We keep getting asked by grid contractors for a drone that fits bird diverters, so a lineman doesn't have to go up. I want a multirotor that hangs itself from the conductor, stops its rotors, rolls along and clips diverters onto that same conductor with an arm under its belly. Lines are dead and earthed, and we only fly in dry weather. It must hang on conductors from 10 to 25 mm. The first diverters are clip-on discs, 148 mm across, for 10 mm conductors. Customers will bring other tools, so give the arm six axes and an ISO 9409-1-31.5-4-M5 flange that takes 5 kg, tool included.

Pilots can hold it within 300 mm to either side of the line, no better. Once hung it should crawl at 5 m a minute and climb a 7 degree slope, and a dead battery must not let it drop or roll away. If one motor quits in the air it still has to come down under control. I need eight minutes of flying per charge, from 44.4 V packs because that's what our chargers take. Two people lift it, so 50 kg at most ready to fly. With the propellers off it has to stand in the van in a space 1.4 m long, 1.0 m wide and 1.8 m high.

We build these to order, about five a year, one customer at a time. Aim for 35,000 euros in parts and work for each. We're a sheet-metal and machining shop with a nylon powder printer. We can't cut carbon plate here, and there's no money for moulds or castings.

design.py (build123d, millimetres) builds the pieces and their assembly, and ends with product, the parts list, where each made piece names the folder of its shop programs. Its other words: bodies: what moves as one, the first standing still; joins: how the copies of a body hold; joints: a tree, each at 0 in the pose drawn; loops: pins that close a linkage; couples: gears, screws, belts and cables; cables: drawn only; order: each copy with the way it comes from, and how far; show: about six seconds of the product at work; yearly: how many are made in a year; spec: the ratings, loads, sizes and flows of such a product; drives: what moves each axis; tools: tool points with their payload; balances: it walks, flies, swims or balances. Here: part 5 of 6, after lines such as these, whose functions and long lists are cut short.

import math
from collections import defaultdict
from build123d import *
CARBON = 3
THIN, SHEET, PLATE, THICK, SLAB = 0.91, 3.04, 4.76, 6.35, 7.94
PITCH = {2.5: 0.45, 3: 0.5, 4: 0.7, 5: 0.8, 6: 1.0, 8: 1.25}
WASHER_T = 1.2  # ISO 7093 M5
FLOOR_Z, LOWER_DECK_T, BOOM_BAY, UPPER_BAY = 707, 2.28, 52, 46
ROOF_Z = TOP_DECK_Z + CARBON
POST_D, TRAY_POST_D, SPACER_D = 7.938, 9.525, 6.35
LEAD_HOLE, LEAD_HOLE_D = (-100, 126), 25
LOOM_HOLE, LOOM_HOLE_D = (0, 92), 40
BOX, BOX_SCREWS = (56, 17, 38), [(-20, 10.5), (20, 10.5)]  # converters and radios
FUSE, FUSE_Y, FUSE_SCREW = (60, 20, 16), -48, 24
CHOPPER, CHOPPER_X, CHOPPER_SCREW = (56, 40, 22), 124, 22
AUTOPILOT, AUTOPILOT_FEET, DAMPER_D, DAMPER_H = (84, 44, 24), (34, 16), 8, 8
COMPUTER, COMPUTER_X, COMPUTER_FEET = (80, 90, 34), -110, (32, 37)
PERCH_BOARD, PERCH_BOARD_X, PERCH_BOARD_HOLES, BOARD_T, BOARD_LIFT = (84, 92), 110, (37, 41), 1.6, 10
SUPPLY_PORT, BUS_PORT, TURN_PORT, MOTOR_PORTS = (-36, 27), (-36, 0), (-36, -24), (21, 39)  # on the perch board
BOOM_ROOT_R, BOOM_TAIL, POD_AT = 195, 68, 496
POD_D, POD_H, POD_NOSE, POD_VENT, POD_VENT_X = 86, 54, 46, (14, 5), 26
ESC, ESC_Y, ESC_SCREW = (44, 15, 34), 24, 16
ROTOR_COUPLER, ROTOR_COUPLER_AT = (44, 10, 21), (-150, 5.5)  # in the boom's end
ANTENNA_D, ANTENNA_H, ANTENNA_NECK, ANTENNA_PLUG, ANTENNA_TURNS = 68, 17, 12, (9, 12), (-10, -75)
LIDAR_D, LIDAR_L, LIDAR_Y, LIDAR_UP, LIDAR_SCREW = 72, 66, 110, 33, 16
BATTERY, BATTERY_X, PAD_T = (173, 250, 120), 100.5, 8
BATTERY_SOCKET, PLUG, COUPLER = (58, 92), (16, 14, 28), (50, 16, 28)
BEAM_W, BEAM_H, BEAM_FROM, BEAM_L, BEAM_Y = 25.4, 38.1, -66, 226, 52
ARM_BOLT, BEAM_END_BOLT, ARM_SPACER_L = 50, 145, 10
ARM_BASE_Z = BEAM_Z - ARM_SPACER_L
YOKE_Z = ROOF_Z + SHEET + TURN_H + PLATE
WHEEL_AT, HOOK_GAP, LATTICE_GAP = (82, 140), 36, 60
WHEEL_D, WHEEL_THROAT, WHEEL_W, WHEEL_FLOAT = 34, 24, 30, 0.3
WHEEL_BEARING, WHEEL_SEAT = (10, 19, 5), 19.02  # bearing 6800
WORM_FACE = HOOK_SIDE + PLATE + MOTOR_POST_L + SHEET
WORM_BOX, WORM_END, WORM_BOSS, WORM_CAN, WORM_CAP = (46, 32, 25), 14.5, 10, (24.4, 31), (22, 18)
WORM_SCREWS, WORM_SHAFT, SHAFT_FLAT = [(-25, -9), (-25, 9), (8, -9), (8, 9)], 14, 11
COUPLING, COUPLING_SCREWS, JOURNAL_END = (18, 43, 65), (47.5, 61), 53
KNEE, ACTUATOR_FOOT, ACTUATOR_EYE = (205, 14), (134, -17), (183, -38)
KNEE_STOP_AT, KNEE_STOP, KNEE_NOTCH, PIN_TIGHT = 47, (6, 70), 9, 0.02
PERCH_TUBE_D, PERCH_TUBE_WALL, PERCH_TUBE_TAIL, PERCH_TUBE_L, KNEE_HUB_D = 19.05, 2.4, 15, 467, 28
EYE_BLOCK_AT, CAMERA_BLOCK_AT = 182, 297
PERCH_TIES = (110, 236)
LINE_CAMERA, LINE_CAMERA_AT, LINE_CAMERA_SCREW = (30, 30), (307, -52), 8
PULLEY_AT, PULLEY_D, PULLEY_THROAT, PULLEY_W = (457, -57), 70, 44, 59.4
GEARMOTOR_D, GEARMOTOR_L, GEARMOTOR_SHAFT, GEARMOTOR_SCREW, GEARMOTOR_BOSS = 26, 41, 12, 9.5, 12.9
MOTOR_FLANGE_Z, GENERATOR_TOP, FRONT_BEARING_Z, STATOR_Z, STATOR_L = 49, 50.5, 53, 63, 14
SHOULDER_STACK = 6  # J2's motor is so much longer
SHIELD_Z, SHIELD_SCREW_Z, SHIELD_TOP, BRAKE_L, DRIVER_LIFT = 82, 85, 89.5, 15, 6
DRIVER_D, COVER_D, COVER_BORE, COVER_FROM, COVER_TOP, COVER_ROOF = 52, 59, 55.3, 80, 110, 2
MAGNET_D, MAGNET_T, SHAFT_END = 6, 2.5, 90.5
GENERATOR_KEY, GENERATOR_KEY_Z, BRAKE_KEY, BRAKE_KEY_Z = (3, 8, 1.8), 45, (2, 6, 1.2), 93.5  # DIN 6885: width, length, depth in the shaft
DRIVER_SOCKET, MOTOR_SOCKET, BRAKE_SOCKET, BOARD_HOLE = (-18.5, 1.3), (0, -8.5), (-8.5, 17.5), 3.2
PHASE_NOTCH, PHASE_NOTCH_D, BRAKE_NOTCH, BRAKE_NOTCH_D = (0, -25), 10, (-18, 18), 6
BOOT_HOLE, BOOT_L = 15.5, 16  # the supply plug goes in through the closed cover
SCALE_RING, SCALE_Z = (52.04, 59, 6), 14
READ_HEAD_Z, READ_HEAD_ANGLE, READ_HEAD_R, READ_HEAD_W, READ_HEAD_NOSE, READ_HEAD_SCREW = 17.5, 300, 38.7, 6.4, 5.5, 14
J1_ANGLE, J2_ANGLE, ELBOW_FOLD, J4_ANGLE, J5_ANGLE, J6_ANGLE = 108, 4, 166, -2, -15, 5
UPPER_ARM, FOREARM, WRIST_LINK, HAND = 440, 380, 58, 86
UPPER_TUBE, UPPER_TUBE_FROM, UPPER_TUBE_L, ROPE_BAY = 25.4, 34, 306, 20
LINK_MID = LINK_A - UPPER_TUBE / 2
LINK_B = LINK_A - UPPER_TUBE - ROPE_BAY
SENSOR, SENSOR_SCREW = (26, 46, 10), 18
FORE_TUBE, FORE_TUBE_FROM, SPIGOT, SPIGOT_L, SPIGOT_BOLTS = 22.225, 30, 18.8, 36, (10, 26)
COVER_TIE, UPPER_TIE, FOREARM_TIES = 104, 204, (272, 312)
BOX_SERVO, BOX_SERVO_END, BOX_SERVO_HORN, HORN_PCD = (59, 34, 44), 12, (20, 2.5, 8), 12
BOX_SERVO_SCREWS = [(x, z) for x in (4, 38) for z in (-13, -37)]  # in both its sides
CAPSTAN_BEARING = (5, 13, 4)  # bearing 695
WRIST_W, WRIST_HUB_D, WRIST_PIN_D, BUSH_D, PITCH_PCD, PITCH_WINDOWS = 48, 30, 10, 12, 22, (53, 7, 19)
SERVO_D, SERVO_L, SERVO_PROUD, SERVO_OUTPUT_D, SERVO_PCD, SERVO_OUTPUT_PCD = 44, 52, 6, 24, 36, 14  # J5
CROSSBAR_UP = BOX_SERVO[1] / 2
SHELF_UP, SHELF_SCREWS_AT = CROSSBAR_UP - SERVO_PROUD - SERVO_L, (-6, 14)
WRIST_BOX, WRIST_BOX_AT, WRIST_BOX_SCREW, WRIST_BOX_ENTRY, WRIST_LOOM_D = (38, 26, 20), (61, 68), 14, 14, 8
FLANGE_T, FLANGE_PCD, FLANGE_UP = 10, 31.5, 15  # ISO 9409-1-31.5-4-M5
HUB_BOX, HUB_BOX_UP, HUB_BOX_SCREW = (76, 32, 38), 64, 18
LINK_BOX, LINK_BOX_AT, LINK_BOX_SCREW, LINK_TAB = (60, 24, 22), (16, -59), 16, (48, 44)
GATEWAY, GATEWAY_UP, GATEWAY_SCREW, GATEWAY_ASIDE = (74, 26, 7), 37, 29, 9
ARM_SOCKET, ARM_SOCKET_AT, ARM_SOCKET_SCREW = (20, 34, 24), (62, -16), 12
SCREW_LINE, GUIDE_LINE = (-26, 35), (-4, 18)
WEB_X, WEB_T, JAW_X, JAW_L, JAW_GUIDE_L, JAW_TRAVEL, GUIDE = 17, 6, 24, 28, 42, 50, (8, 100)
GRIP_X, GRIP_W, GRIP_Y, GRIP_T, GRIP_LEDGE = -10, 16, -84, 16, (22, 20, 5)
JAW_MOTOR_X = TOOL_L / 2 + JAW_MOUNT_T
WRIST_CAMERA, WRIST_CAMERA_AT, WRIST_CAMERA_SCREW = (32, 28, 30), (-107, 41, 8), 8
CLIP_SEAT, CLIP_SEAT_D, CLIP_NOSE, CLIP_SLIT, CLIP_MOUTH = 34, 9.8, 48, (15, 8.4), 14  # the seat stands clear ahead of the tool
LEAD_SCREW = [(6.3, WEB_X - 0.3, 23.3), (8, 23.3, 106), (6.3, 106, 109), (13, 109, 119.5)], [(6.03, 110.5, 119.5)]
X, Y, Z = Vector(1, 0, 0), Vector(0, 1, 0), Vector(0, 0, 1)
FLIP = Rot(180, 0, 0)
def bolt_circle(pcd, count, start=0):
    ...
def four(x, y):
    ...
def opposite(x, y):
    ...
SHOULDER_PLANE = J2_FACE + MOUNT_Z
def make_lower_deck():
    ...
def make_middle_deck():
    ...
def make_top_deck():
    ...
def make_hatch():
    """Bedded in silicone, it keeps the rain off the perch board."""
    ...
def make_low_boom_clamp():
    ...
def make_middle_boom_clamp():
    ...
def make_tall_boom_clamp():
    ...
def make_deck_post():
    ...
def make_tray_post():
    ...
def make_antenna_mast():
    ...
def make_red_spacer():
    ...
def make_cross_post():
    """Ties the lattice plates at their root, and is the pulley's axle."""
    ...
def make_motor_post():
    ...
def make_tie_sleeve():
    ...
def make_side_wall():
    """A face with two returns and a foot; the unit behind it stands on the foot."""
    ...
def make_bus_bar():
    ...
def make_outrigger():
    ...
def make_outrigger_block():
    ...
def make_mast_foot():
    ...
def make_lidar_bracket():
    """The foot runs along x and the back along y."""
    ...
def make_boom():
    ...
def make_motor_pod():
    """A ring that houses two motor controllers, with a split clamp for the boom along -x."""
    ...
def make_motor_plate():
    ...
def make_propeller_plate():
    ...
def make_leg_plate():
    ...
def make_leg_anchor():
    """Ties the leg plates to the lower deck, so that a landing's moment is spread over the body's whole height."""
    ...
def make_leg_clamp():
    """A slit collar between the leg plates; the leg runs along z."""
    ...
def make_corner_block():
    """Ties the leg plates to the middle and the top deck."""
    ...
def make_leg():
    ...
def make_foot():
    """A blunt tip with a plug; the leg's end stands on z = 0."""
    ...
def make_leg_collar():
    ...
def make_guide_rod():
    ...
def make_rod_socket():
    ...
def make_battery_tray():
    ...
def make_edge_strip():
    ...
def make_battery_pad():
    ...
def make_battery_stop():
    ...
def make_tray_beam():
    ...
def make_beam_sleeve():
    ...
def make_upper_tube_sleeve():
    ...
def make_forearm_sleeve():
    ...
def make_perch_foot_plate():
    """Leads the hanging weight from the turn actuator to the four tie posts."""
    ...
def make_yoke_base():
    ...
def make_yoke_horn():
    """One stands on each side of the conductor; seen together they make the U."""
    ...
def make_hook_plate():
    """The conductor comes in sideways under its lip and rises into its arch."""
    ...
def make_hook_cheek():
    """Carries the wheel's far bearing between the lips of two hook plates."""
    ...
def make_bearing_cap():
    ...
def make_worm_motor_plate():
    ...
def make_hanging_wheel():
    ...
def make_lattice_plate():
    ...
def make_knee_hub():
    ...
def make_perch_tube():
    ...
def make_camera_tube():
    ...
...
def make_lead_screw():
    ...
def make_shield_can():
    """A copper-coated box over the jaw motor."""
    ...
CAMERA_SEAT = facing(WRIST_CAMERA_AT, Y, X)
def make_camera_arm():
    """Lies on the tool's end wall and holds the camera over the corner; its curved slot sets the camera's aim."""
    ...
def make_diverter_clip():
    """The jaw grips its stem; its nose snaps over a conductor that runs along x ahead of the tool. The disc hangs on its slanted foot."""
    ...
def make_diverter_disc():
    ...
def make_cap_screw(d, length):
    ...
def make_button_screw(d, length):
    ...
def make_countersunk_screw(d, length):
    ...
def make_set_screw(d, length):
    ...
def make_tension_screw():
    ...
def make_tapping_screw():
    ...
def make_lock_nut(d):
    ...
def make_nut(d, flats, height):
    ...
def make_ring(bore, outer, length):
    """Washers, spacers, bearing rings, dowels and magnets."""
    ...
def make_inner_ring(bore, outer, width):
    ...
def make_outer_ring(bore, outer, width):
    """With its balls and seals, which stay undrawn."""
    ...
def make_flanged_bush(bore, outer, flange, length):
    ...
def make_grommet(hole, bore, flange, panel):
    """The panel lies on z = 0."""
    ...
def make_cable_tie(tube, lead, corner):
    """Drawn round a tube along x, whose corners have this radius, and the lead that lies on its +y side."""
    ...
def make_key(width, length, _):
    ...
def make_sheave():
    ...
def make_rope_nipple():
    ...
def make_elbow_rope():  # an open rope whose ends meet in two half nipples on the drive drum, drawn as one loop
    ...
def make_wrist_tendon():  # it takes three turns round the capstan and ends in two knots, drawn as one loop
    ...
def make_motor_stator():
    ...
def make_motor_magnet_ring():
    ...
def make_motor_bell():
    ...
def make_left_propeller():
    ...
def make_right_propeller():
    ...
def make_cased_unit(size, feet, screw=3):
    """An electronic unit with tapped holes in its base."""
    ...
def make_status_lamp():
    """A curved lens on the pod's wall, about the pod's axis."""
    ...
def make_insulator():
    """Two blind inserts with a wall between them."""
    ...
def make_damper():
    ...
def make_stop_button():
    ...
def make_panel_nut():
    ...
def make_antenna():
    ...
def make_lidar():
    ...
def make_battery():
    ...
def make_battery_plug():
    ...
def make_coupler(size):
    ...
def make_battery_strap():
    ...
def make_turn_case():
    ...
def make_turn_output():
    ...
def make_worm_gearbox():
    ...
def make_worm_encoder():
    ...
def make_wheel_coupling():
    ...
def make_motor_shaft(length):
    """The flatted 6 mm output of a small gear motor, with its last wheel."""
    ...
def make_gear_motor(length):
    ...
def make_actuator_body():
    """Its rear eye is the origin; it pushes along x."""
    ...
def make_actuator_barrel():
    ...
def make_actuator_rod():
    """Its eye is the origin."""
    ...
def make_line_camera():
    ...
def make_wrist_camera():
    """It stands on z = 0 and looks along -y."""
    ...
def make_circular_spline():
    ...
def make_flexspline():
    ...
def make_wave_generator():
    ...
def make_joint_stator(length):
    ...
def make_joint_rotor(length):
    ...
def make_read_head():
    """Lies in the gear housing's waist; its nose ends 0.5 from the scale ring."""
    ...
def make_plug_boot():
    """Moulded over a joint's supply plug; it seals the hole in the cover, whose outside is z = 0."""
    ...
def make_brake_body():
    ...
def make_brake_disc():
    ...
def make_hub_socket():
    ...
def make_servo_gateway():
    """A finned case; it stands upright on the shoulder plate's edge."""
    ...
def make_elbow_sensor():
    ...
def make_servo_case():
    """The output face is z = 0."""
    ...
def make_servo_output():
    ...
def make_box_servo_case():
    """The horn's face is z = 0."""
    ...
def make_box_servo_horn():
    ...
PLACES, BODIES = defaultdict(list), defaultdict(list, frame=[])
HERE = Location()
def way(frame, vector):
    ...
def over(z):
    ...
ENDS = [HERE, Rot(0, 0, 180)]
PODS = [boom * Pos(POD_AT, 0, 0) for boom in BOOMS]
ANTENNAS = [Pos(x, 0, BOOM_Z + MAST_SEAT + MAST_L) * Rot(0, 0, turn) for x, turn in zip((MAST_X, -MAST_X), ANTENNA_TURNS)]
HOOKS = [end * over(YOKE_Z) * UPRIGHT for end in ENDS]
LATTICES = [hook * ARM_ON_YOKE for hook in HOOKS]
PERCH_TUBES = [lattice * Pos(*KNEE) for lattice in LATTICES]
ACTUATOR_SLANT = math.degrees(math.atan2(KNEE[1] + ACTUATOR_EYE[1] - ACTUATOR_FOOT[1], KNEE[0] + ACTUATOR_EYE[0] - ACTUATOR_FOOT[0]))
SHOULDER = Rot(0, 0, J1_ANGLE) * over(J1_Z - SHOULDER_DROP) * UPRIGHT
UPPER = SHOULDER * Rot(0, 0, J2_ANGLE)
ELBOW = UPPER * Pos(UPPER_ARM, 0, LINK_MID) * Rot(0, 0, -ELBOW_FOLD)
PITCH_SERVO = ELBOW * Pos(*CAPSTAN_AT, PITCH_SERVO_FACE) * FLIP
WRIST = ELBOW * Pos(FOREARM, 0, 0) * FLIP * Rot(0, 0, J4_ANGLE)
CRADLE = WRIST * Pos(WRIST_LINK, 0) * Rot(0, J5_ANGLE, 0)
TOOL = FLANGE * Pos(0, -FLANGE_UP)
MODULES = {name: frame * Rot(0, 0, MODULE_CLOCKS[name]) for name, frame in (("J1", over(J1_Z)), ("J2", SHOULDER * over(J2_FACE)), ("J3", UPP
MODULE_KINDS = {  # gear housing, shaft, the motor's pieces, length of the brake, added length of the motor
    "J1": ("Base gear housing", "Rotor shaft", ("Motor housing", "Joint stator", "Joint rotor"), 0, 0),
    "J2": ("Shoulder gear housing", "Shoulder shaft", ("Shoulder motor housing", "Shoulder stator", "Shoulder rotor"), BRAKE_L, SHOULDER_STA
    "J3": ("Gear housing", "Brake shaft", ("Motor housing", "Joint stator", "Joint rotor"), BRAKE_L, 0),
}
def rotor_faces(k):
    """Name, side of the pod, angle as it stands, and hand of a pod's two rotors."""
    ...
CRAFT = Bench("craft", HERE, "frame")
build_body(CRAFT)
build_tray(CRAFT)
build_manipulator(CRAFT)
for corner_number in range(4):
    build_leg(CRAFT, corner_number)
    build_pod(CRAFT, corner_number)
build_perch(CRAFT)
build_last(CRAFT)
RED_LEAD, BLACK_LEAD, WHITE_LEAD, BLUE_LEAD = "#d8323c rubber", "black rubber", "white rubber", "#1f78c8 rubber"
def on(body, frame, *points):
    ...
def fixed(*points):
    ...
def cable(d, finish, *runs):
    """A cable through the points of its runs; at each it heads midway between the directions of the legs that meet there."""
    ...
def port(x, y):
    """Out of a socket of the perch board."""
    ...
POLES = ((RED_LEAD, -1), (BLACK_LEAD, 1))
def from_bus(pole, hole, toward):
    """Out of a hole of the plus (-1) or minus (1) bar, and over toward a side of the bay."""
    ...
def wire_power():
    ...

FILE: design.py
def wire_signals():
    cable(3, BLACK_LEAD, fixed((-104, 145, 738), (-80, 118, 746), (-22, 98, 746), (-8, 88, 760), (-8, 60, 780), (-8, 22, 782)))  # receiver
    cable(4, BLACK_LEAD, fixed((-34, 145, 734), (-22, 112, 740), (-6, 98, 760), (-26, 82, 778), (-84, 66, 780), (-92, 45, 780)))  # video link
    cable(3, BLACK_LEAD, fixed((-42, 0, 782), (-56, 4, 786), (-70, 0, 782)))  # autopilot to computer
    for s in (-1, 1):  # each pack's gauge to the autopilot
        cable(3, BLACK_LEAD, fixed((32 * s, BATTERY[1] / 2, 660), (24 * s, 140, 666), (7 * s, 131, 690), (6 * s, 127, 706), (8 * s, 114, 734), (10 * s, 96, 760), (26 * s, 60, 786), (28 * s, 22, 790)))
    cable(3, BLACK_LEAD, fixed((42, 0, 784), (62, 0, 796)), port(*BUS_PORT)[::-1])  # CAN to the perch board
    cable(5, BLACK_LEAD, port(*TURN_PORT), fixed((70, -42, 794), (71, -62, 797), (72, -67, 809), (60, -56, 827), (31, -31, 826)))  # turn actuator
    for end, antenna, loop in zip(ENDS, ANTENNAS, ([(300, 8, 748), (350, 12, 766)], [(300, -14, 752), (352, -18, 720), (366, -18, 655), (380, -18, 660), (376, -19, 770)])):
        plug = antenna * Pos(ANTENNA_D / 2 + ANTENNA_PLUG[1], 0, ANTENNA_NECK + ANTENNA_H / 2)
        cable(3, BLUE_LEAD, on("frame", end, (24, 22, 782), (32, 52, 776), (90, 62, 772), (170, 52, 772), (226, 10, 768), *loop, (364, 5, 826)),
              on("frame", plug, (-32, 9, -44), (6, 0, -26), (16, 0, -12), (7, 0, -1), (0, 0, 0)))
        side = way(end, Y)[1]
        cable(3, WHITE_LEAD, fixed((-120, 45 * side, 786), (-108, 66 * side, 790), (-78, 72 * side, 796), (-72, 72 * side, 809), (-56, 76 * side, 822),
                                   (-10, 84 * side, 842), (0, (LIDAR_Y - 10) * side, ROOF_Z + LIDAR_UP), (0, LIDAR_Y * side, ROOF_Z + LIDAR_UP)))
    cable(3, BLACK_LEAD, fixed((-394, 0, 723.5), (-390, 12, 650), (-387, 10, 586), (-341, -10, 538), (-262, -30, 514), (-174, -48, 515), (-110, -BEAM_Y, 522), (-ARM_BOLT - POST_D / 2, -BEAM_Y, 524)))  # bonding lead


def wire_rotors():
    coupler, lane = ROTOR_COUPLER_AT
    for pod, hole in zip(PODS, (6, 0, 1, 5)):
        east, north = (math.copysign(1, v) for v in way(pod, X)[:2])
        for face in (HERE, FLIP):
            def along_boom(d, finish, start, y, z, pin):
                """From the body to a pin of the coupler, and on from there to the controller."""
                cable(d, finish, start, on("frame", pod * face, (-POD_AT - BOOM_TAIL - 12, y, z), (-POD_AT, y, z), (coupler - ROTOR_COUPLER[0] / 2, lane, pin)))
                cable(d, finish, on("frame", pod * face, (coupler + ROTOR_COUPLER[0] / 2, lane, pin), (-100, y + 1, z + 2 * math.copysign(1, z)),
                                    (-50, y, z), (-36, y, z), (-29, ESC_Y - 9, z), (-ESC[0] / 2, ESC_Y - 3, z)))
            for finish, pole in POLES:
                along_boom(4.5, finish, from_bus(pole, hole, north) + fixed((44 * east, 56 * north, 742 + 3 * pole)), 3, 5 * pole, 6 * pole)
            along_boom(2.5, WHITE_LEAD, fixed((16 * east, 22 * north, 782), (14 * east, 62 * north, 782), (10 * east, 84 * north, 760), (34 * east, 76 * north, 738),
                                              (68 * east, 60 * north, 732)), 8, 4, 0)
            cable(6, BLACK_LEAD, on("frame", pod * face, (0, ESC_Y - ESC[1] / 2, 2), (0, 4, 8), (0, 0, POD_H / 2 - SLAB), (0, 0, POD_H / 2)))  # three phases
        cable(2, BLACK_LEAD, on("frame", pod, (ESC[0] / 2, ESC_Y - 3, 0), (28, 14, 0), (30, 3, 0), (POD_D / 2 - 6, 0, 0)))  # lamp


def wire_perch():
    for side, end, hook, lattice, tube in zip(("right", "left"), ENDS, HOOKS, LATTICES, PERCH_TUBES):
        row, start = (-1, [(88, -64, 794)]) if side == "right" else (1, [(80, 60, 800), (0, 60, 800), (-60, 70, 798)])

        def onto_the_yoke(lane):
            return (on("frame", end * Pos(lane, 0), (72, -72, 809), (62, -70, 822), (10, -66, 824), (-44, -58, 838), (-66, -54, 868))
                    + on("yoke", hook * Pos(0, lane), (-60, 6, 52), (-30, 9, 43), (14, 9, 43)))

        def from_the_board(lane):
            return port(MOTOR_PORTS[0] * lane / 4, row * MOTOR_PORTS[1]) + fixed(*start) + onto_the_yoke(lane)

        def up_the_horn(lane):
            """Round the horn's outer edge and in between the lattice plates, clear of a conductor that slides down the V."""
            return (on("yoke", hook * Pos(-lane, lane), (64, 14, 43), (104, 34, 42), (107, 90, 42), (112, 138, 42))
                    + on("yoke", lattice * Pos(0, lane / 2, -lane), (40, -18, 34), (60, -13, 21), (84, 0, 20), (110, 14, 20)))

        motor_end = WHEEL_AT[1] + WORM_END - WORM_BOX[0] - WORM_CAN[1] - WORM_CAP[1]
        cable(3.5, WHITE_LEAD, from_the_board(-4), on("yoke", hook, (56, 12, 56), *[(WHEEL_AT[0], motor_end - gap, WORM_FACE + WORM_BOX[2] / 2) for gap in (20, 0)]))
        foot = lattice * Pos(*ACTUATOR_FOOT) * Rot(0, 0, ACTUATOR_SLANT)
        cable(4, WHITE_LEAD, from_the_board(0), up_the_horn(0), on(f"{side} actuator", foot, (14, 16, 19), (24, 14, 10)))
        if side == "left":
            low, high = ((x, -PERCH_TUBE_D / 2 - 1.5, 0) for x in PERCH_TIES)
            cable(3, BLACK_LEAD, fixed((-134, 45, 786), (-112, 70, 792), (-84, 72, 796)), onto_the_yoke(4), up_the_horn(4), on("yoke", lattice, (176, 4, 20), (205, -4, 20)),
                  on(f"{side} perch tube", tube, (60, -14, 8), low, (150, -13, 0), (EYE_BLOCK_AT, -16, 0), (214, -13, 0), high, (256, -17, 0), (274, -40, 0),
                     (LINE_CAMERA_AT[0] - LINE_CAMERA[0] / 2, LINE_CAMERA_AT[1], 0)))

def wire_manipulator():
    x, y = ARM_SOCKET_AT
    top = ARM_BASE_Z - PLATE
    socket = (x, y, top - ARM_SOCKET[2])
    cable(7, BLACK_LEAD, fixed((4, 145, 724), (0, 129, 718), (0, 126, 700), (0, 126, 545), (30, 116, 514), (96, 88, 501), (120, 40, 502), (108, 0, 522), (78, y, 528), (x, y, 507), (x, y, top)))
    cable(7, WHITE_LEAD, fixed((-76, -45, 774), (-60, -70, 774), (-20, -92, 774), (-8, -100, 758), (-2, -116, 724), (0, -128, 702), (3, -160, 692), (5, -190, 672), (6, -193, 611),
                               (5, -193, 535), (-19, -190, 500), (-52, -184, 470), (-30, -140, 464), (52, -76, 474), (x, y - ARM_SOCKET[1] / 2, 480)))

    def into(name, body):
        """Through the cover's boot to the driver; and the leads inside the module, which rise through the notches to the board's top."""
        brake, stack = MODULE_KINDS[name][-2:]
        module, board = MODULES[name] * over(stack), SHIELD_TOP + brake + DRIVER_LIFT
        past_the_brake = [(-24.3, SHIELD_TOP + 8)] if brake else []
        rise = [(-22.6, STATOR_Z + STATOR_L + 4), (-23.4, SHIELD_TOP - 1), *past_the_brake, (-24.3, board - 2), (-18.6, board + 3.8)]
        for phase in (-1, 0, 1):
            cable(2, BLACK_LEAD, on(body, module, *[(2.1 * phase, *p) for p in rise], (4 * phase, MOTOR_SOCKET[1] - 4, board + 2.7)))
        if brake:
            cable(1.6, BLACK_LEAD, on(body, module, (-16.3, 16.3, board - 12), (*BRAKE_NOTCH, board - 7), (*BRAKE_NOTCH, board - 1),
                                      (BRAKE_SOCKET[0] - 6, BRAKE_SOCKET[1], board + 3.2), (BRAKE_SOCKET[0] - 2.5, BRAKE_SOCKET[1], board + 3)))
        return on(body, module * Pos(*DRIVER_SOCKET), (0, 0, COVER_TOP + brake + BOOT_L + 12), (0, 0, COVER_TOP + brake + BOOT_L - 1), (0, 0, board + BOARD_T + 4))

    def from_read_head(name, body):
        return on(body, MODULES[name] * on_the_waist(READ_HEAD_R), (0, 0, 0), (0, 0, 8))

    cable(6, BLACK_LEAD, fixed((x, y, top), (x, y + 1, 503), (54, 8, 522), (28, 31, 522), (4, 35, 538), (0, 35, 554), (0, 34, 584), (0, 8, 606)), into("J1", "frame"))
    cable(3, BLACK_LEAD, from_read_head("J1", "frame"), fixed((58, 18, 474), (x, y + ARM_SOCKET[1] / 2, 480)))

    # One sleeved loom hangs round J1 to the hub, on the shoulder's side of the plane that the upper arm sweeps.
    hub = SHOULDER * Pos(0, HUB_BOX_UP, SHOULDER_PLANE)
    cable(15, BLACK_LEAD, fixed(socket, (72, -30, 421), (77, -42, 345)),
          on("shoulder", SHOULDER, (-24, -76, 56), (4, -116, 54), (52, -126, 48), (92, -84, 34), (106, -16, 4), (98, 40, -18), (68, 66, -28)), on("shoulder", hub, (HUB_BOX[0] / 2, 5, -17)))
    cable(6, BLACK_LEAD, on("shoulder", hub, (HUB_BOX[0] / 2, -10, -14)), on("shoulder", SHOULDER, (60, 48, -10), (46, 26, 40), (38, 4, 90), (14, -6, 118)), into("J2", "shoulder"))
    cable(3, BLACK_LEAD, from_read_head("J2", "shoulder"), on("shoulder", SHOULDER, (56, 14, -43), (54, 48, -42)), on("shoulder", hub, (HUB_BOX[0] / 2, -6, -29)))
    cable(5, BLACK_LEAD, on("shoulder", SHOULDER, (LINK_BOX_AT[0] - LINK_BOX[0] / 2, -52, -24), (-30, -50, -16), (-34, -56, 14), (-24, -74, 50)))  # the camera link's branch of the loom
    cable(3, BLACK_LEAD, on("shoulder", hub, (-HUB_BOX[0] / 2, -11, -32)), on("shoulder", SHOULDER, (-49, 47, -51), (-51, 36, -44), (-50, 33, SHOULDER_PLANE + (SLAB - GATEWAY[1]) / 2 - GATEWAY_ASIDE)))

    past_the_axis = (on("shoulder", hub, (26, 0, -60), (20, -8, -74)) + on("shoulder", SHOULDER, (-10, 32, -84), (-6, 4, -82))
                     + on("upper arm", UPPER, (30, 18, LINK_MID)))
    on_the_cover = on("upper arm", MODULES["J3"] * Pos(COVER_D / 2 + 3, 0), *[(abs(step) / 20, 0, COVER_TIE + step) for step in (-14, 0, 14)], (0, 0, 152), (-26, 0, 177))
    cable(6, BLACK_LEAD, past_the_axis, on("upper arm", UPPER, (58, 23, -80), (76, 29, -100), (72, 29, -132), (48, 12, -176)), on_the_cover, into("J3", "upper arm"))
    to_the_elbow = past_the_axis + on("upper arm", UPPER * over(LINK_MID), (104, 19, 1), (174, 18, 1), (UPPER_TIE, UPPER_TUBE / 2 + 3, 0), (222, 17, 1), (305, 20, 1))
    cable(6, BLACK_LEAD, to_the_elbow, on("upper arm", UPPER, (332, 28, -72), (354, 40, -56), (390, 43, -48), (424, 22, -48), (427, -14, -48)),  # slack for the straight elbow
          on("forearm", ELBOW, (46, 21, 31), (84, 8, 38), (112, -2, 52)), on("forearm", PITCH_SERVO, (-BOX_SERVO_END, 0, -28)))
    cable(3, BLACK_LEAD, to_the_elbow, on("upper arm", UPPER, (322, 44, -78), (329, 56, -94), (338, 54, -114), (380, 30, -126), (UPPER_ARM - SENSOR[0] / 2, 6, LINK_B - SLAB - 5)))

    # The wrist's loom passes close by the pitch axis and the yaw axis, and ends in the junction box under the crossbar.
    box = CRADLE * Pos(WRIST_BOX_AT[0], CROSSBAR_UP, -WRIST_BOX_AT[1])
    cable(WRIST_LOOM_D, BLACK_LEAD, on("forearm", PITCH_SERVO, (BOX_SERVO[0] - BOX_SERVO_END, 6, -14), (70, 9, -6)),
          on("forearm", ELBOW, (244, -19, 10), *[(s, -(FORE_TUBE + WRIST_LOOM_D) / 2, 0) for s in FOREARM_TIES], (334, -18, -13), (348, -12, -46)),
          on("wrist yoke", WRIST, (4, 2, 68), (36, 22, 48)), on("wrist cradle", CRADLE, (6, 33, 0), (32, 41, -34)), on("wrist cradle", box, (-7, 20, 9), (0, 0, 0)))
    cable(4, BLACK_LEAD, on("wrist cradle", box, (0, -WRIST_BOX[2], 6), (0, -36, 10), (0, -44, 24), (0, -BOX_SERVO[1], 36)))  # roll servo
    cable(4, BLACK_LEAD, on("wrist cradle", box, (-6, -WRIST_BOX[2], -6), (-12, -62, 4)), on("wrist cradle", CRADLE, (24, -82, -30)),
          on("wrist yoke", WRIST * Pos(WRIST_LINK, SHELF_UP), (0, -22, 0), (0, 0, 0)))  # yaw actuator
    to_the_tool = on("wrist cradle", box, (0, -10, -WRIST_BOX[0] / 2), (0, 0, -36), (6, 20, -30)) + on("tool", TOOL, (40, 58, 2), (2, 52, 22))
    cable(3, BLACK_LEAD, to_the_tool, on("tool", TOOL, (14, 42, 40), (50, 41, 22), (116, 41, 8), (152, 14, 12), (184, -12, 28), (180, *SCREW_LINE), (JAW_MOTOR_X + GEARMOTOR_L, *SCREW_LINE)))
    cable(3, BLACK_LEAD, to_the_tool, on("tool", TOOL, (-24, 40, 16), (-66, 46, 8)), on("tool", TOOL * CAMERA_SEAT, (WRIST_CAMERA[0] / 2, 0, 10)))


for wire_up in (wire_power, wire_signals, wire_rotors, wire_perch, wire_manipulator):
    wire_up()


def rotors(turns):
    """Seen from above, right-hand propellers turn anticlockwise and left-hand ones clockwise."""
    return {name: 360 * turns * (1 if hand == "Right" else -1) for k in range(4) for name, _, _, hand in rotor_faces(k)}


def both(**moves):
    return {f"{side} {name}": value for side in ("left", "right") for name, value in moves.items()}


CONDUCTOR_D, FITTING_AT = 10, 430  # the diverter goes on between a hook and its pulley, in the gap between the propellers
CONDUCTOR_Z = YOKE_Z + WHEEL_AT[1] - (WHEEL_THROAT + CONDUCTOR_D) / 2
PULLEYS_DOWN = -70  # the fold actuators' stroke at which the pulleys lie on the conductor


def corner_angle(a, b, opposite_side):
    return math.degrees(math.acos((a * a + b * b - opposite_side ** 2) / (2 * a * b)))


def under_the_line(gap):
    """The arm's pose with the tool upright and the clip's seat so far under the conductor that the craft hangs from."""
    rise = CONDUCTOR_Z - gap - CLIP_SEAT - SCREW_LINE[1] - HAND - WRIST_LINK - SHOULDER.position.Z
    span = math.hypot(FITTING_AT, rise)
    upper = math.degrees(math.atan2(rise, FITTING_AT)) - corner_angle(UPPER_ARM, span, FOREARM)
    bend = 180 - corner_angle(UPPER_ARM, FOREARM, span)
    aside = math.degrees(math.atan2(LINK_MID + FLANGE_UP - GRIP_Y, FITTING_AT))
    return {"J1": 90 - aside - J1_ANGLE, "J2": -180 - upper - J2_ANGLE, "J3": ELBOW_FOLD - bend, "J4": 90 - upper - bend - J4_ANGLE, "J5": -J5_ANGLE, "J6": 90 + aside - J6_ANGLE}


def rolled(distance):
    throats = {"wheel": WHEEL_THROAT, "pulley": PULLEY_THROAT}
    return {f"{side} {name}": sense * math.degrees(2 * distance / d) for side, sense in (("left", 1), ("right", -1)) for name, d in throats.items()}


SHOW = [
    {"move": rotors(4) | {"perch turn": 90, "J1": 90 - J1_ANGLE, "J2": 25, "J3": 14}, "seconds": 1.1},
    {"move": rotors(5) | both(fold=PULLEYS_DOWN) | {"J2": -30, "J3": 70, "J4": -40}, "seconds": 1},
    {"move": rolled(150) | under_the_line(330), "seconds": 1.8},
    {"move": under_the_line(0), "seconds": 1.1},
    {"move": {"jaw screw": -360 * JAW_TRAVEL / PITCH[8]}, "seconds": 0.7},
    {"move": under_the_line(120), "seconds": 0.6},
]

# ---------------------------------------------------------------- parts list

BLACK, GREY, RED, BRIGHT = "black anodised", "dark grey anodised", "red anodised", "aluminium"
CARBON_LOOK, NYLON_BLACK = "#1d2025 plastic", "black plastic"
ROTOR_MOTOR = "brushless outrunner motor 8112, 150 KV, 50 V 3200 W"
TURN_ACTUATOR = "servo actuator 88 x 71, 24 V, 36 to 1, 25 N m, with brake and encoder"
WORM_MOTOR = "two-wire brushless worm gear motor 24 V 80 rpm, 0.5 N m, 46 x 32, shaft 6 mm, encoder"
FOLD_ACTUATOR = "electric linear actuator 24 V, 300 N, 5 mm/s, stroke 100, with potentiometer"
JAW_MOTOR = "brushless gear motor 26 x 41, 24 V, 100 rpm, 1 N m, with driver and encoder"
REDUCER = "high-torque strain wave reducer kit, size 20, cup type, ratio 160, 52 N m rated, 64 average, 120 peak, keyed bore 9"
JOINT_MOTOR = "frameless servo motor 5014, 24 V winding, 0.42 N m at 4.4 A, 9 A peak, 1900 rpm"
SHOULDER_MOTOR = "frameless servo motor 5020, 24 V winding, 0.6 N m at 6 A, 10 A peak, 1800 rpm"
RING_ENCODER = "absolute magnetic ring encoder 17 bit, ring 52 x 59 x 6, read head 24 V with CAN"
JUNCTION_BOX = "power and CAN junction box 24 V 30 A with a keyed M16 socket"
DIVERTER = "clip-on bird diverter for 10 mm conductors, disc 148"
BRAKE = "slim spring-applied brake 0.6 N m, 24 V, bore 6, 46 x 15"
OUTPUT_BEARING = "thin section bearing 50 x 66 x 8 (width +0/-0.02), four-point, 5 kN, lip seals on both sides"
WRIST_SERVO = "servo actuator 44 x 52, 24 V, 200 to 1, 7 N m, with brake and absolute encoder"
SMART_SERVO = "smart servo 59 x 34 x 44, 24 V, 270 to 1, 2.5 N m, 9 N m at stall, RS-485, multi-turn encoder"
BOX_FEET = [(x, 0) for x, y in BOX_SCREWS]


def thread(d, at, start, end, male=False, pitch=None):
    return {"male": male, "d": d, "pitch": pitch or PITCH[d], "from": [*at, start], "to": [*at, end]}


def cross_thread(d, start, end):
    return {"male": False, "d": d, "pitch": PITCH[d], "from": list(start), "to": list(end)}


def tapped_holes(d, points, start, end):
    return [thread(d, at, start, end) for at in points]


def made(folder, material, finish, **more):
    return {"folder": folder, "material": material, "finish": finish, **more}


def bought(name, finish, material, grams, **more):
    return {"bought": name, "finish": finish, "material": material, "grams": grams, **more}


def copies(name, piece):
    return [place * piece for place in PLACES[name]]


COUPLING_THREADS = [cross_thread(3, (COUPLING[0] / 2, 0, z), (bore / 2, 0, z)) for z, bore in zip(COUPLING_SCREWS, (10, 6))]
SERVO_THREADS = tapped_holes(3, bolt_circle(SERVO_PCD, 4), -SERVO_PROUD - SERVO_L, 8 - SERVO_PROUD - SERVO_L)
BOX_SERVO_THREADS = [cross_thread(3, (x, side * CROSSBAR_UP, z), (x, side * (CROSSBAR_UP - 8), z)) for x, z in BOX_SERVO_SCREWS for side in (-1, 1)]

if __name__ == "__main__":
    assembly = Compound(children=[
        *copies("Lower deck", make_lower_deck()),  # Lower deck
        *copies("Middle deck", make_middle_deck()),  # Middle deck
        *copies("Top deck", make_top_deck()),  # Top deck
        *copies("Hatch", make_hatch()),  # Hatch
        *copies("Low boom clamp", make_low_boom_clamp()),  # Low boom clamp
        *copies("Middle boom clamp", make_middle_boom_clamp()),  # Middle boom clamp
        *copies("Tall boom clamp", make_tall_boom_clamp()),  # Tall boom clamp
        *copies("Deck post", make_deck_post()),  # Deck post
        *copies("Tray post", make_tray_post()),  # Tray post
        *copies("Tie sleeve", make_tie_sleeve()),  # Tie sleeve
        *copies("Side wall", make_side_wall()),  # Side wall
        *copies("Bus bar", make_bus_bar()),  # Bus bar
        *copies("Outrigger", make_outrigger()),  # Outrigger
        *copies("Outrigger block", make_outrigger_block()),  # Outrigger block
        *copies("Mast foot", make_mast_foot()),  # Mast foot
        *copies("Antenna mast", make_antenna_mast()),  # Antenna mast
        *copies("Lidar bracket", make_lidar_bracket()),  # Lidar bracket
        *copies("Boom", make_boom()),  # Boom
        *copies("Motor pod", make_motor_pod()),  # Motor pod
        *copies("Motor plate", make_motor_plate()),  # Motor plate
        *copies("Propeller plate", make_propeller_plate()),  # Propeller plate
        *copies("Leg plate", make_leg_plate()),  # Leg plate
        *copies("Leg anchor", make_leg_anchor()),  # Leg anchor
        *copies("Leg clamp", make_leg_clamp()),  # Leg clamp
        *copies("Corner block", make_corner_block()),  # Corner block
        *copies("Leg", make_leg()),  # Leg
        *copies("Red foot", make_foot()),  # Red foot
        *copies("Black foot", make_foot()),  # Black foot
        *copies("Leg collar", make_leg_collar()),  # Leg collar
        *copies("Guide rod", make_guide_rod()),  # Guide rod
        *copies("Rod socket", make_rod_socket()),  # Rod socket
        *copies("Battery tray", make_battery_tray()),  # Battery tray
        *copies("Edge strip", make_edge_strip()),  # Edge strip
        *copies("Battery pad", make_battery_pad()),  # Battery pad
        *copies("Battery stop", make_battery_stop()),  # Battery stop
        *copies("Tray beam", make_tray_beam()),  # Tray beam
        *copies("Beam sleeve", make_beam_sleeve()),  # Beam sleeve
        *copies("Upper tube sleeve", make_upper_tube_sleeve()),  # Upper tube sleeve
        *copies("Forearm sleeve", make_forearm_sleeve()),  # Forearm sleeve
        *copies("Perch foot plate", make_perch_foot_plate()),  # Perch foot plate
        *copies("Yoke base", make_yoke_base()),  # Yoke base
        *copies("Yoke horn", make_yoke_horn()),  # Yoke horn
        *copies("Hook plate", make_hook_plate()),  # Hook plate
        *copies("Hook cheek", make_hook_cheek()),  # Hook cheek
        *copies("Bearing cap", make_bearing_cap()),  # Bearing cap
        *copies("Worm motor plate", make_worm_motor_plate()),  # Worm motor plate
        *copies("Motor post", make_motor_post()),  # Motor post
        *copies("Hanging wheel", make_hanging_wheel()),  # Hanging wheel
        *copies("Lattice plate", make_lattice_plate()),  # Lattice plate
        *copies("Red spacer", make_red_spacer()),  # Red spacer
        *copies("Cross post", make_cross_post()),  # Cross post
        *copies("Knee hub", make_knee_hub()),  # Knee hub
        *copies("Perch tube", make_perch_tube()),  # Perch tube
        *copies("Camera tube", make_camera_tube()),  # Camera tube
        *copies("Tube block", make_tube_block()),  # Tube block
        *copies("Eye plate", make_eye_plate()),  # Eye plate
        *copies("Camera plate", make_camera_plate()),  # Camera plate
        *copies("Head clamp", make_head_clamp()),  # Head clamp
        *copies("Head plate", make_head_plate()),  # Head plate
        *copies("Pulley", make_pulley()),  # Pulley
        *copies("Base gear housing", make_encoder_housing()),  # Base gear housing
        *copies("Shoulder gear housing", make_encoder_housing()),  # Shoulder gear housing
        *copies("Gear housing", make_gear_housing()),  # Gear housing
        *copies("Bearing retainer", make_bearing_retainer()),  # Bearing retainer
        *copies("Output flange", make_output_flange()),  # Output flange
        *copies("Cup seat", make_cup_seat()),  # Cup seat
        *copies("Motor housing", make_motor_housing()),  # Motor housing
        *copies("Shoulder motor housing", make_shoulder_motor_housing()),  # Shoulder motor housing
        *copies("Bearing shield", make_bearing_shield()),  # Bearing shield
        *copies("Brake shield", make_brake_shield()),  # Brake shield
        *copies("Rotor shaft", make_rotor_shaft()),  # Rotor shaft
        *copies("Brake shaft", make_brake_shaft()),  # Brake shaft
        *copies("Shoulder shaft", make_shoulder_shaft()),  # Shoulder shaft
        *copies("Joint cover", make_joint_cover()),  # Joint cover
        *copies("Brake cover", make_brake_cover()),  # Brake cover
        *copies("Driver board", make_driver_board()),  # Driver board
        *copies("Perch board", make_perch_board()),  # Perch board
        *copies("Arm base", make_arm_base()),  # Arm base
        *copies("Turret", make_turret()),  # Turret
        *copies("Shoulder plate", make_shoulder_plate()),  # Shoulder plate
        *copies("Inner root plate", make_inner_root_plate()),  # Inner root plate
        *copies("Outer root plate", make_outer_root_plate()),  # Outer root plate
        *copies("Upper tube", make_upper_tube()),  # Upper tube
        *copies("Sheave carrier", make_sheave_carrier()),  # Sheave carrier
        *copies("Cable eye", make_cable_eye()),  # Cable eye
        *copies("Elbow fork", make_elbow_fork()),  # Elbow fork
        *copies("Tension bar", make_tension_bar()),  # Tension bar
        *copies("Drive drum", make_drive_drum()),  # Drive drum
        *copies("Elbow drum", make_elbow_drum()),  # Elbow drum
        *copies("Elbow knuckle", make_elbow_knuckle()),  # Elbow knuckle
        *copies("Forearm tube", make_forearm_tube()),  # Forearm tube
        *copies("Spreader", make_spreader()),  # Spreader
        *copies("Servo saddle", make_servo_saddle()),  # Servo saddle
        *copies("Capstan", make_capstan()),  # Capstan
        *copies("Capstan pedestal", make_capstan_pedestal()),  # Capstan pedestal
        *copies("Pitch wheel", make_pitch_wheel()),  # Pitch wheel
        *copies("Wrist knuckle", make_wrist_knuckle()),  # Wrist knuckle
        *copies("Wrist pin", make_wrist_pin()),  # Wrist pin
        *copies("Wrist sleeve", make_wrist_sleeve()),  # Wrist sleeve
        *copies("Wrist cheek", make_wrist_cheek()),  # Wrist cheek
        *copies("Wrist shelf", make_wrist_shelf()),  # Wrist shelf
        *copies("Wrist crossbar", make_wrist_crossbar()),  # Wrist crossbar
        *copies("Tool flange", make_tool_flange()),  # Tool flange
        *copies("Tool frame", make_tool_frame()),  # Tool frame
        *copies("Tool front", make_tool_front()),  # Tool front
        *copies("Jaw motor mount", make_jaw_motor_mount()),  # Jaw motor mount
        *copies("Tool jaw", make_tool_jaw()),  # Tool jaw
        *copies("Lead screw", make_lead_screw()),  # Lead screw
        *copies("Shield can", make_shield_can()),  # Shield can
        *copies("Camera arm", make_camera_arm()),  # Camera arm
        *copies("Motor stator", make_motor_stator()),  # Motor stator
        *copies("Motor magnet ring", make_motor_magnet_ring()),  # Motor magnet ring
        *copies("Motor bell", make_motor_bell()),  # Motor bell
        *copies("Right propeller", make_right_propeller()),  # Right propeller
        *copies("Left propeller", make_left_propeller()),  # Left propeller
        *copies("Motor controller", make_cased_unit(ESC, opposite(ESC_SCREW, 0))),  # Motor controller
        *copies("Status lamp", make_status_lamp()),  # Status lamp
        *copies("Battery", make_battery()),  # Battery
        *copies("Battery plug", make_battery_plug()),  # Battery plug
        *copies("Power coupler", make_coupler(COUPLER)),  # Power coupler
        *copies("Rotor coupler", make_coupler(ROTOR_COUPLER)),  # Rotor coupler
        *copies("Battery strap", make_battery_strap()),  # Battery strap
        *copies("Insulator", make_insulator()),  # Insulator
        *copies("Converter 24 V", make_cased_unit(BOX, BOX_FEET)),  # Converter 24 V
        *copies("Converter 12 V", make_cased_unit(BOX, BOX_FEET)),  # Converter 12 V
        *copies("Converter 5 V", make_cased_unit(BOX, BOX_FEET)),  # Converter 5 V
        *copies("Stop contactor", make_cased_unit(BOX, BOX_FEET)),  # Stop contactor
        *copies("Video transmitter", make_cased_unit(BOX, BOX_FEET)),  # Video transmitter
        *copies("Pilot receiver", make_cased_unit(BOX, BOX_FEET)),  # Pilot receiver
        *copies("Autopilot", make_cased_unit(AUTOPILOT, four(*AUTOPILOT_FEET))),  # Autopilot
        *copies("Damper", make_damper()),  # Damper
        *copies("Companion computer", make_cased_unit(COMPUTER, four(*COMPUTER_FEET))),  # Companion computer
        *copies("Stop button", make_stop_button()),  # Stop button
        *copies("Panel nut", make_panel_nut()),  # Panel nut
        *copies("Antenna", make_antenna()),  # Antenna
        *copies("Lidar", make_lidar()),  # Lidar
        *copies("Turn actuator case", make_turn_case()),  # Turn actuator case
        *copies("Turn actuator output", make_turn_output()),  # Turn actuator output
        *copies("Worm gear motor", make_worm_gearbox()),  # Worm gear motor
        *copies("Worm gear motor encoder", make_worm_encoder()),  # Worm gear motor encoder
        *copies("Worm gear motor shaft", make_motor_shaft(WORM_SHAFT)),  # Worm gear motor shaft
        *copies("Wheel coupling", make_wheel_coupling()),  # Wheel coupling
        *copies("Actuator gearbox", make_actuator_body()),  # Actuator gearbox
        *copies("Actuator barrel", make_actuator_barrel()),  # Actuator barrel
        *copies("Actuator rod", make_actuator_rod()),  # Actuator rod
        *copies("Jaw motor", make_gear_motor(GEARMOTOR_L)),  # Jaw motor
        *copies("Jaw motor shaft", make_motor_shaft(GEARMOTOR_SHAFT)),  # Jaw motor shaft
        *copies("Line camera", make_line_camera()),  # Line camera
        *copies("Wrist camera", make_wrist_camera()),  # Wrist camera
        *copies("Circular spline", make_circular_spline()),  # Circular spline
        *copies("Flexspline", make_flexspline()),  # Flexspline
        *copies("Wave generator", make_wave_generator()),  # Wave generator
        *copies("Joint stator", make_joint_stator(STATOR_L)),  # Joint stator
        *copies("Joint rotor", make_joint_rotor(STATOR_L)),  # Joint rotor
        *copies("Shoulder stator", make_joint_stator(STATOR_L + SHOULDER_STACK)),  # Shoulder stator
        *copies("Shoulder rotor", make_joint_rotor(STATOR_L + SHOULDER_STACK)),  # Shoulder rotor
        *copies("Scale ring", make_ring(*SCALE_RING)),  # Scale ring
        *copies("Read head", make_read_head()),  # Read head
        *copies("Plug boot", make_plug_boot()),  # Plug boot
        *copies("Brake body", make_brake_body()),  # Brake body
        *copies("Brake disc", make_brake_disc()),  # Brake disc
        *copies("Output bearing inner ring", make_inner_ring(50, 66, 8)),  # Output bearing inner ring
        *copies("Output bearing outer ring", make_outer_ring(50, 66, 8)),  # Output bearing outer ring
        *copies("Bearing 688 inner ring", make_inner_ring(8, 16, 5)),  # Bearing 688 inner ring
        *copies("Bearing 688 outer ring", make_outer_ring(8, 16, 5)),  # Bearing 688 outer ring
        *copies("Bearing 695 inner ring", make_inner_ring(*CAPSTAN_BEARING)),  # Bearing 695 inner ring
        *copies("Bearing 695 outer ring", make_outer_ring(*CAPSTAN_BEARING)),  # Bearing 695 outer ring
        *copies("Bearing 6800 inner ring", make_inner_ring(*WHEEL_BEARING)),  # Bearing 6800 inner ring
        *copies("Bearing 6800 outer ring", make_outer_ring(*WHEEL_BEARING)),  # Bearing 6800 outer ring
        *copies("Bearing 6801 inner ring", make_inner_ring(12, 21, 5)),  # Bearing 6801 inner ring
        *copies("Bearing 6801 outer ring", make_outer_ring(12, 21, 5)),  # Bearing 6801 outer ring
        *copies("Bearing 6901 inner ring", make_inner_ring(12, 24, 6)),  # Bearing 6901 inner ring
        *copies("Bearing 6901 outer ring", make_outer_ring(12, 24, 6)),  # Bearing 6901 outer ring
        *copies("Flanged bush", make_flanged_bush(10, BUSH_D, 18, 4)),  # Flanged bush
        *copies("Key 3x3x8", make_key(*GENERATOR_KEY)),  # Key 3x3x8
        *copies("Key 2x2x6", make_key(*BRAKE_KEY)),  # Key 2x2x6
        *copies("Encoder magnet", make_ring(0, MAGNET_D, MAGNET_T)),  # Encoder magnet
        *copies("Wrist servo case", make_servo_case()),  # Wrist servo case
        *copies("Wrist servo output", make_servo_output()),  # Wrist servo output
        *copies("Box servo case", make_box_servo_case()),  # Box servo case
        *copies("Box servo horn", make_box_servo_horn()),  # Box servo horn
        *copies("Wrist junction box", make_cased_unit(WRIST_BOX, opposite(WRIST_BOX_SCREW, 0))),  # Wrist junction box
        *copies("Elbow sensor", make_elbow_sensor()),  # Elbow sensor
        *copies("Arm socket", make_cased_unit(ARM_SOCKET, opposite(0, ARM_SOCKET_SCREW), 4)),  # Arm socket
        *copies("Arm hub", make_cased_unit(HUB_BOX, opposite(HUB_BOX_SCREW, 0), 4)),  # Arm hub
        *copies("Arm hub socket", make_hub_socket()),  # Arm hub socket
        *copies("Servo gateway", make_servo_gateway()),  # Servo gateway
        *copies("Camera link", make_cased_unit(LINK_BOX, opposite(LINK_BOX_SCREW, 0), 4)),  # Camera link
        *copies("Elbow rope", make_elbow_rope()),  # Elbow rope
        *copies("Wrist tendon", make_wrist_tendon()),  # Wrist tendon
        *copies("Rope nipple", make_rope_nipple()),  # Rope nipple
        *copies("Sheave", make_sheave()),  # Sheave
        *copies("Diverter clip", make_diverter_clip()),  # Diverter clip
        *copies("Diverter disc", make_diverter_disc()),  # Diverter disc
        *copies("Guide pin", make_ring(0, *GUIDE)),  # Guide pin
        *copies("Knee stop pin", make_ring(0, *KNEE_STOP)),  # Knee stop pin
        *copies("Washer M3", make_ring(3.2, 7, 0.5)),  # Washer M3

        *copies("Perch cable tie", make_cable_tie(PERCH_TUBE_D, 3, PERCH_TUBE_D / 2)),  # Perch cable tie
        *copies("Cover cable tie", make_cable_tie(COVER_D, 6, COVER_D / 2)),  # Cover cable tie
        *copies("Upper arm cable tie", make_cable_tie(UPPER_TUBE, 6, 0)),  # Upper arm cable tie
        *copies("Forearm cable tie", make_cable_tie(FORE_TUBE, WRIST_LOOM_D, 0)),  # Forearm cable tie
        *copies("Lower deck grommet", make_grommet(LEAD_HOLE_D, 19, 31, LOWER_DECK_T)),  # Lower deck grommet
        *copies("Loom grommet", make_grommet(LOOM_HOLE_D, 32, 48, CARBON)),  # Loom grommet
        *copies("Grommet", make_grommet(LEAD_HOLE_D, 19, 31, CARBON)),  # Grommet
        *copies("Fuse holder", make_cased_unit(FUSE, opposite(FUSE_SCREW, 0))),  # Fuse holder
        *copies("Brake chopper", make_cased_unit(CHOPPER, opposite(CHOPPER_SCREW, 0))),  # Brake chopper
        *copies("Dowel pin", make_ring(0, 5, 12)),  # Dowel pin
        *copies("Tapping screw 2.9x13", make_tapping_screw()),  # Tapping screw 2.9x13
        *copies("Jaw nut", make_nut(8, 13, 6.8)),  # Jaw nut
        *copies("Tension screw", make_tension_screw()),  # Tension screw
        *copies("Jam nut", make_nut(5, 8, 2.7)),  # Jam nut
        *copies("Large washer M3", make_ring(3.2, 12, 1)),  # Large washer M3
        *copies("Large washer M4", make_ring(4.3, 12, 1)),  # Large washer M4
        *copies("Large washer M5", make_ring(5.3, 15, WASHER_T)),  # Large washer M5
        *copies("Threaded spacer M3x10", make_ring(3, 6, 10)),  # Threaded spacer M3x10
        *copies("Spacer M3x6", make_ring(3.2, 6, 6)),  # Spacer M3x6
        *copies("Spacer M4x5", make_ring(4.2, 8, 5)),  # Spacer M4x5
        *copies("Spacer M4x20", make_ring(4.2, 8, 20)),  # Spacer M4x20
        *copies("Spacer M5x10", make_ring(5.2, 10, ARM_SPACER_L)),  # Spacer M5x10
        *copies("Spacer M5x20", make_ring(5.2, 10, 20)),  # Spacer M5x20
        *copies("Button screw M3x6", make_button_screw(3, 6)),  # Button screw M3x6
        *copies("Button screw M3x8", make_button_screw(3, 8)),  # Button screw M3x8
        *copies("Button screw M3x10", make_button_screw(3, 10)),  # Button screw M3x10
        *copies("Button screw M3x12", make_button_screw(3, 12)),  # Button screw M3x12
        *copies("Button screw M3x14", make_button_screw(3, 14)),  # Button screw M3x14
        *copies("Button screw M4x8", make_button_screw(4, 8)),  # Button screw M4x8
        *copies("Button screw M4x10", make_button_screw(4, 10)),  # Button screw M4x10
        *copies("Button screw M4x14", make_button_screw(4, 14)),  # Button screw M4x14
        *copies("Button screw M4x16", make_button_screw(4, 16)),  # Button screw M4x16
        *copies("Button screw M5x10", make_button_screw(5, 10)),  # Button screw M5x10
        *copies("Button screw M5x12", make_button_screw(5, 12)),  # Button screw M5x12
        *copies("Button screw M5x14", make_button_screw(5, 14)),  # Button screw M5x14
        *copies("Cap screw M2.5x8", make_cap_screw(2.5, 8)),  # Cap screw M2.5x8
        *copies("Cap screw M2.5x12", make_cap_screw(2.5, 12)),  # Cap screw M2.5x12
        *copies("Cap screw M3x10", make_cap_screw(3, 10)),  # Cap screw M3x10
        *copies("Cap screw M3x12", make_cap_screw(3, 12)),  # Cap screw M3x12
        *copies("Cap screw M3x16", make_cap_screw(3, 16)),  # Cap screw M3x16
        *copies("Cap screw M3x30", make_cap_screw(3, 30)),  # Cap screw M3x30
        *copies("Cap screw M3x35", make_cap_screw(3, 35)),  # Cap screw M3x35
        *copies("Cap screw M3x40", make_cap_screw(3, 40)),  # Cap screw M3x40
        *copies("Cap screw M3x60", make_cap_screw(3, 60)),  # Cap screw M3x60
        *copies("Cap screw M4x8", make_cap_screw(4, 8)),  # Cap screw M4x8
        *copies("Cap screw M4x12", make_cap_screw(4, 12)),  # Cap screw M4x12
        *copies("Cap screw M4x14", make_cap_screw(4, 14)),  # Cap screw M4x14
        *copies("Cap screw M4x16", make_cap_screw(4, 16)),  # Cap screw M4x16
        *copies("Cap screw M4x20", make_cap_screw(4, 20)),  # Cap screw M4x20
        *copies("Cap screw M4x30", make_cap_screw(4, 30)),  # Cap screw M4x30
        *copies("Cap screw M4x35", make_cap_screw(4, 35)),  # Cap screw M4x35
        *copies("Cap screw M4x40", make_cap_screw(4, 40)),  # Cap screw M4x40
        *copies("Cap screw M4x65", make_cap_screw(4, 65)),  # Cap screw M4x65
        *copies("Cap screw M4x70", make_cap_screw(4, 70)),  # Cap screw M4x70
        *copies("Cap screw M4x75", make_cap_screw(4, 75)),  # Cap screw M4x75
        *copies("Cap screw M5x12", make_cap_screw(5, 12)),  # Cap screw M5x12
        *copies("Cap screw M5x20", make_cap_screw(5, 20)),  # Cap screw M5x20
        *copies("Cap screw M5x25", make_cap_screw(5, 25)),  # Cap screw M5x25
        *copies("Cap screw M5x50", make_cap_screw(5, 50)),  # Cap screw M5x50
        *copies("Cap screw M5x65", make_cap_screw(5, 65)),  # Cap screw M5x65
        *copies("Cap screw M5x75", make_cap_screw(5, 75)),  # Cap screw M5x75
        *copies("Cap screw M6x75", make_cap_screw(6, 75)),  # Cap screw M6x75
        *copies("Countersunk screw M2.5x16", make_countersunk_screw(2.5, 16)),  # Countersunk screw M2.5x16
        *copies("Countersunk screw M3x10", make_countersunk_screw(3, 10)),  # Countersunk screw M3x10
        *copies("Lock nut M3", make_lock_nut(3)),  # Lock nut M3
        *copies("Lock nut M4", make_lock_nut(4)),  # Lock nut M4
        *copies("Lock nut M5", make_lock_nut(5)),  # Lock nut M5
        *copies("Lock nut M6", make_lock_nut(6)),  # Lock nut M6
        *copies("Set screw M3x4", make_set_screw(3, 4)),  # Set screw M3x4
    ])

product = {
    "name": "Perching power-line multirotor with an underslung arm",
    "yearly": 5,
    "pieces": {
        "Lower deck": made("lower_deck", "aluminium 7075-T6", BLACK),
        "Middle deck": made("middle_deck", "phenolic laminate", CARBON_LOOK),
        "Top deck": made("top_deck", "phenolic laminate", CARBON_LOOK),
        "Hatch": made("hatch", "aluminium 5052-H32", BLACK),
        "Low boom clamp": made("low_boom_clamp", "aluminium 6061-T6", BRIGHT),
        "Middle boom clamp": made("middle_boom_clamp", "aluminium 6061-T6", BRIGHT),
        "Tall boom clamp": made("tall_boom_clamp", "aluminium 6061-T6", BRIGHT),
        "Deck post": made("deck_post", "aluminium 6061-T6", BRIGHT),
        "Tray post": made("tray_post", "aluminium 6061-T6", BLACK),
        "Tie sleeve": made("tie_sleeve", "aluminium 6061-T6", BRIGHT),
        "Side wall": made("side_wall", "aluminium 5052-H32", "#a9b4c0 paint"),
        "Bus bar": made("bus_bar", "copper", "copper"),
        "Outrigger": made("outrigger", "aluminium 6061-T6", BRIGHT),
        "Outrigger block": made("outrigger_block", "acetal (POM)", NYLON_BLACK),
        "Mast foot": made("mast_foot", "PA12", NYLON_BLACK),
        "Antenna mast": made("antenna_mast", "aluminium 6061-T6", BLACK),
        "Lidar bracket": made("lidar_bracket", "aluminium 5052-H32", BLACK),
        "Boom": made("boom", "aluminium 6061-T6", BRIGHT),
        "Motor pod": made("motor_pod", "aluminium 6061-T6", BLACK),
        "Motor plate": made("motor_plate", "aluminium 6061-T6", BLACK),
        "Propeller plate": made("propeller_plate", "aluminium 6061-T6", BLACK),
        "Leg plate": made("leg_plate", "aluminium 7075-T6", BLACK),
        "Leg anchor": made("leg_anchor", "aluminium 7075-T6", BLACK),
        "Leg clamp": made("leg_clamp", "aluminium 6061-T6", BLACK),
        "Corner block": made("corner_block", "aluminium 6061-T6", BLACK),
        "Leg": made("leg", "aluminium 7075-T6", BLACK),
        "Red foot": made("foot", "PA12", "#c8323c plastic"),
        "Black foot": made("foot", "PA12", NYLON_BLACK),
        "Leg collar": made("leg_collar", "PA12", NYLON_BLACK),
        "Guide rod": made("guide_rod", "aluminium 6061-T6", BRIGHT),
        "Rod socket": made("rod_socket", "acetal (POM)", NYLON_BLACK),
        "Battery tray": made("battery_tray", "aluminium 7075-T6", BLACK),
        "Edge strip": made("edge_strip", "phenolic laminate", CARBON_LOOK),
        "Battery pad": made("battery_pad", "foam", "black foam"),
        "Battery stop": made("battery_stop", "PA12", NYLON_BLACK),
        "Tray beam": made("tray_beam", "aluminium 6061-T6", BLACK),
        "Beam sleeve": made("beam_sleeve", "aluminium 6061-T6", BRIGHT),
        "Upper tube sleeve": made("upper_tube_sleeve", "aluminium 6061-T6", BRIGHT),
        "Forearm sleeve": made("forearm_sleeve", "aluminium 6061-T6", BRIGHT),
        "Perch foot plate": made("perch_foot_plate", "aluminium 7075-T6", BLACK),
        "Yoke base": made("yoke_base", "aluminium 7075-T6", BRIGHT),
        "Yoke horn": made("yoke_horn", "aluminium 7075-T6", BLACK),
        "Hook plate": made("hook_plate", "aluminium 7075-T6", GREY),
        "Hook cheek": made("hook_cheek", "aluminium 7075-T6", BLACK),
        "Bearing cap": made("bearing_cap", "aluminium 7075-T6", BRIGHT),
        "Worm motor plate": made("worm_motor_plate", "aluminium 7075-T6", BLACK),
        "Motor post": made("motor_post", "aluminium 6061-T6", RED),
        "Hanging wheel": made("hanging_wheel", "aluminium 7075-T6", "brown anodised"),
        "Lattice plate": made("lattice_plate", "aluminium 7075-T6", BLACK),
        "Red spacer": made("red_spacer", "aluminium 6061-T6", RED),
        "Cross post": made("cross_post", "aluminium 6061-T6", BLACK),
        "Knee hub": made("knee_hub", "aluminium 6061-T6", BLACK),
        "Perch tube": made("perch_tube", "aluminium 6061-T6", BRIGHT),
        "Camera tube": made("camera_tube", "aluminium 6061-T6", BRIGHT),
        "Tube block": made("tube_block", "aluminium 6061-T6", BLACK),
        "Eye plate": made("eye_plate", "phenolic laminate", CARBON_LOOK),
        "Camera plate": made("camera_plate", "phenolic laminate", CARBON_LOOK),
        "Head clamp": made("head_clamp", "aluminium 6061-T6", BLACK),
        "Head plate": made("head_plate", "aluminium 7075-T6", BLACK),
        "Pulley": made("pulley", "acetal (POM)", "white plastic"),
        "Base gear housing": made("encoder_housing", "aluminium 6061-T6", BRIGHT),
        "Shoulder gear housing": made("encoder_housing", "aluminium 6061-T6", BLACK),
        "Gear housing": made("gear_housing", "aluminium 6061-T6", BLACK),
        "Bearing retainer": made("bearing_retainer", "aluminium 6061-T6", BLACK),
        "Output flange": made("output_flange", "aluminium 7075-T6", BLACK),
        "Cup seat": made("cup_seat", "aluminium 7075-T6", BRIGHT),
        "Motor housing": made("motor_housing", "aluminium 6061-T6", BLACK),
        "Shoulder motor housing": made("shoulder_motor_housing", "aluminium 6061-T6", BLACK),
        "Bearing shield": made("bearing_shield", "aluminium 6061-T6", BRIGHT),
        "Brake shield": made("brake_shield", "stainless steel 303", "stainless steel"),
        "Rotor shaft": made("rotor_shaft", "aluminium 7075-T6", BRIGHT),
        "Brake shaft": made("brake_shaft", "aluminium 7075-T6", BRIGHT),
        "Shoulder shaft": made("shoulder_shaft", "aluminium 7075-T6", BRIGHT),
        "Joint cover": made("joint_cover", "PA12", NYLON_BLACK),
        "Brake cover": made("brake_cover", "PA12", NYLON_BLACK),
        "Driver board": made("driver_board", "FR4", "green"),
        "Perch board": made("perch_board", "FR4", "green"),
        "Arm base": made("arm_base", "aluminium 7075-T6", BLACK),
        "Turret": made("turret", "aluminium 6061-T6", BLACK),
        "Shoulder plate": made("shoulder_plate", "aluminium 7075-T6", BLACK),
        "Inner root plate": made("inner_root_plate", "aluminium 7075-T6", BLACK),
        "Outer root plate": made("outer_root_plate", "aluminium 7075-T6", BLACK),
        "Upper tube": made("upper_tube", "aluminium 6061-T6", BLACK),
        "Sheave carrier": made("sheave_carrier", "PA12", NYLON_BLACK),
        "Cable eye": made("cable_eye", "PA12", NYLON_BLACK),
        "Elbow fork": made("elbow_fork", "aluminium 6061-T6", BLACK),
        "Tension bar": made("tension_bar", "aluminium 7075-T6", BLACK),
        "Drive drum": made("drive_drum", "aluminium 6061-T6", BLACK),
        "Elbow drum": made("elbow_drum", "aluminium 7075-T6", BLACK),
        "Elbow knuckle": made("elbow_knuckle", "aluminium 7075-T6", BLACK),
        "Forearm tube": made("forearm_tube", "aluminium 6061-T6", BLACK),
        "Spreader": made("spreader", "PA12", NYLON_BLACK),
        "Servo saddle": made("servo_saddle", "aluminium 7075-T6", BLACK),
        "Capstan": made("capstan", "aluminium 7075-T6", BLACK),
        "Capstan pedestal": made("capstan_pedestal", "aluminium 7075-T6", BLACK),
        "Pitch wheel": made("pitch_wheel", "aluminium 7075-T6", BLACK),
        "Wrist knuckle": made("wrist_knuckle", "aluminium 7075-T6", BLACK),
        "Wrist pin": made("wrist_pin", "aluminium 7075-T6", GREY),
        "Wrist sleeve": made("wrist_sleeve", "aluminium 6061-T6", BLACK),
        "Wrist cheek": made("wrist_cheek", "aluminium 7075-T6", BLACK),
        "Wrist shelf": made("wrist_shelf", "aluminium 6061-T6", BLACK),
        "Wrist crossbar": made("wrist_crossbar", "aluminium 7075-T6", BLACK),
        "Tool flange": made("tool_flange", "aluminium 6061-T6", BRIGHT),
        "Tool frame": made("tool_frame", "PA12", "#34373c plastic"),
        "Tool front": made("tool_front", "PA12", "#34373c plastic"),
        "Jaw motor mount": made("jaw_motor_mount", "PA12", "#34373c plastic"),
        "Tool jaw": made("tool_jaw", "PA12", "#34373c plastic"),
        "Lead screw": made("lead_screw", "stainless steel 303", "stainless steel", threads=[thread(8, (0, 0), *LEAD_SCREW[0][1][1:], male=True)]),
        "Shield can": made("shield_can", "PA12", "#c87a4e paint"),
        "Camera arm": made("camera_arm", "PA12", "#34373c plastic"),
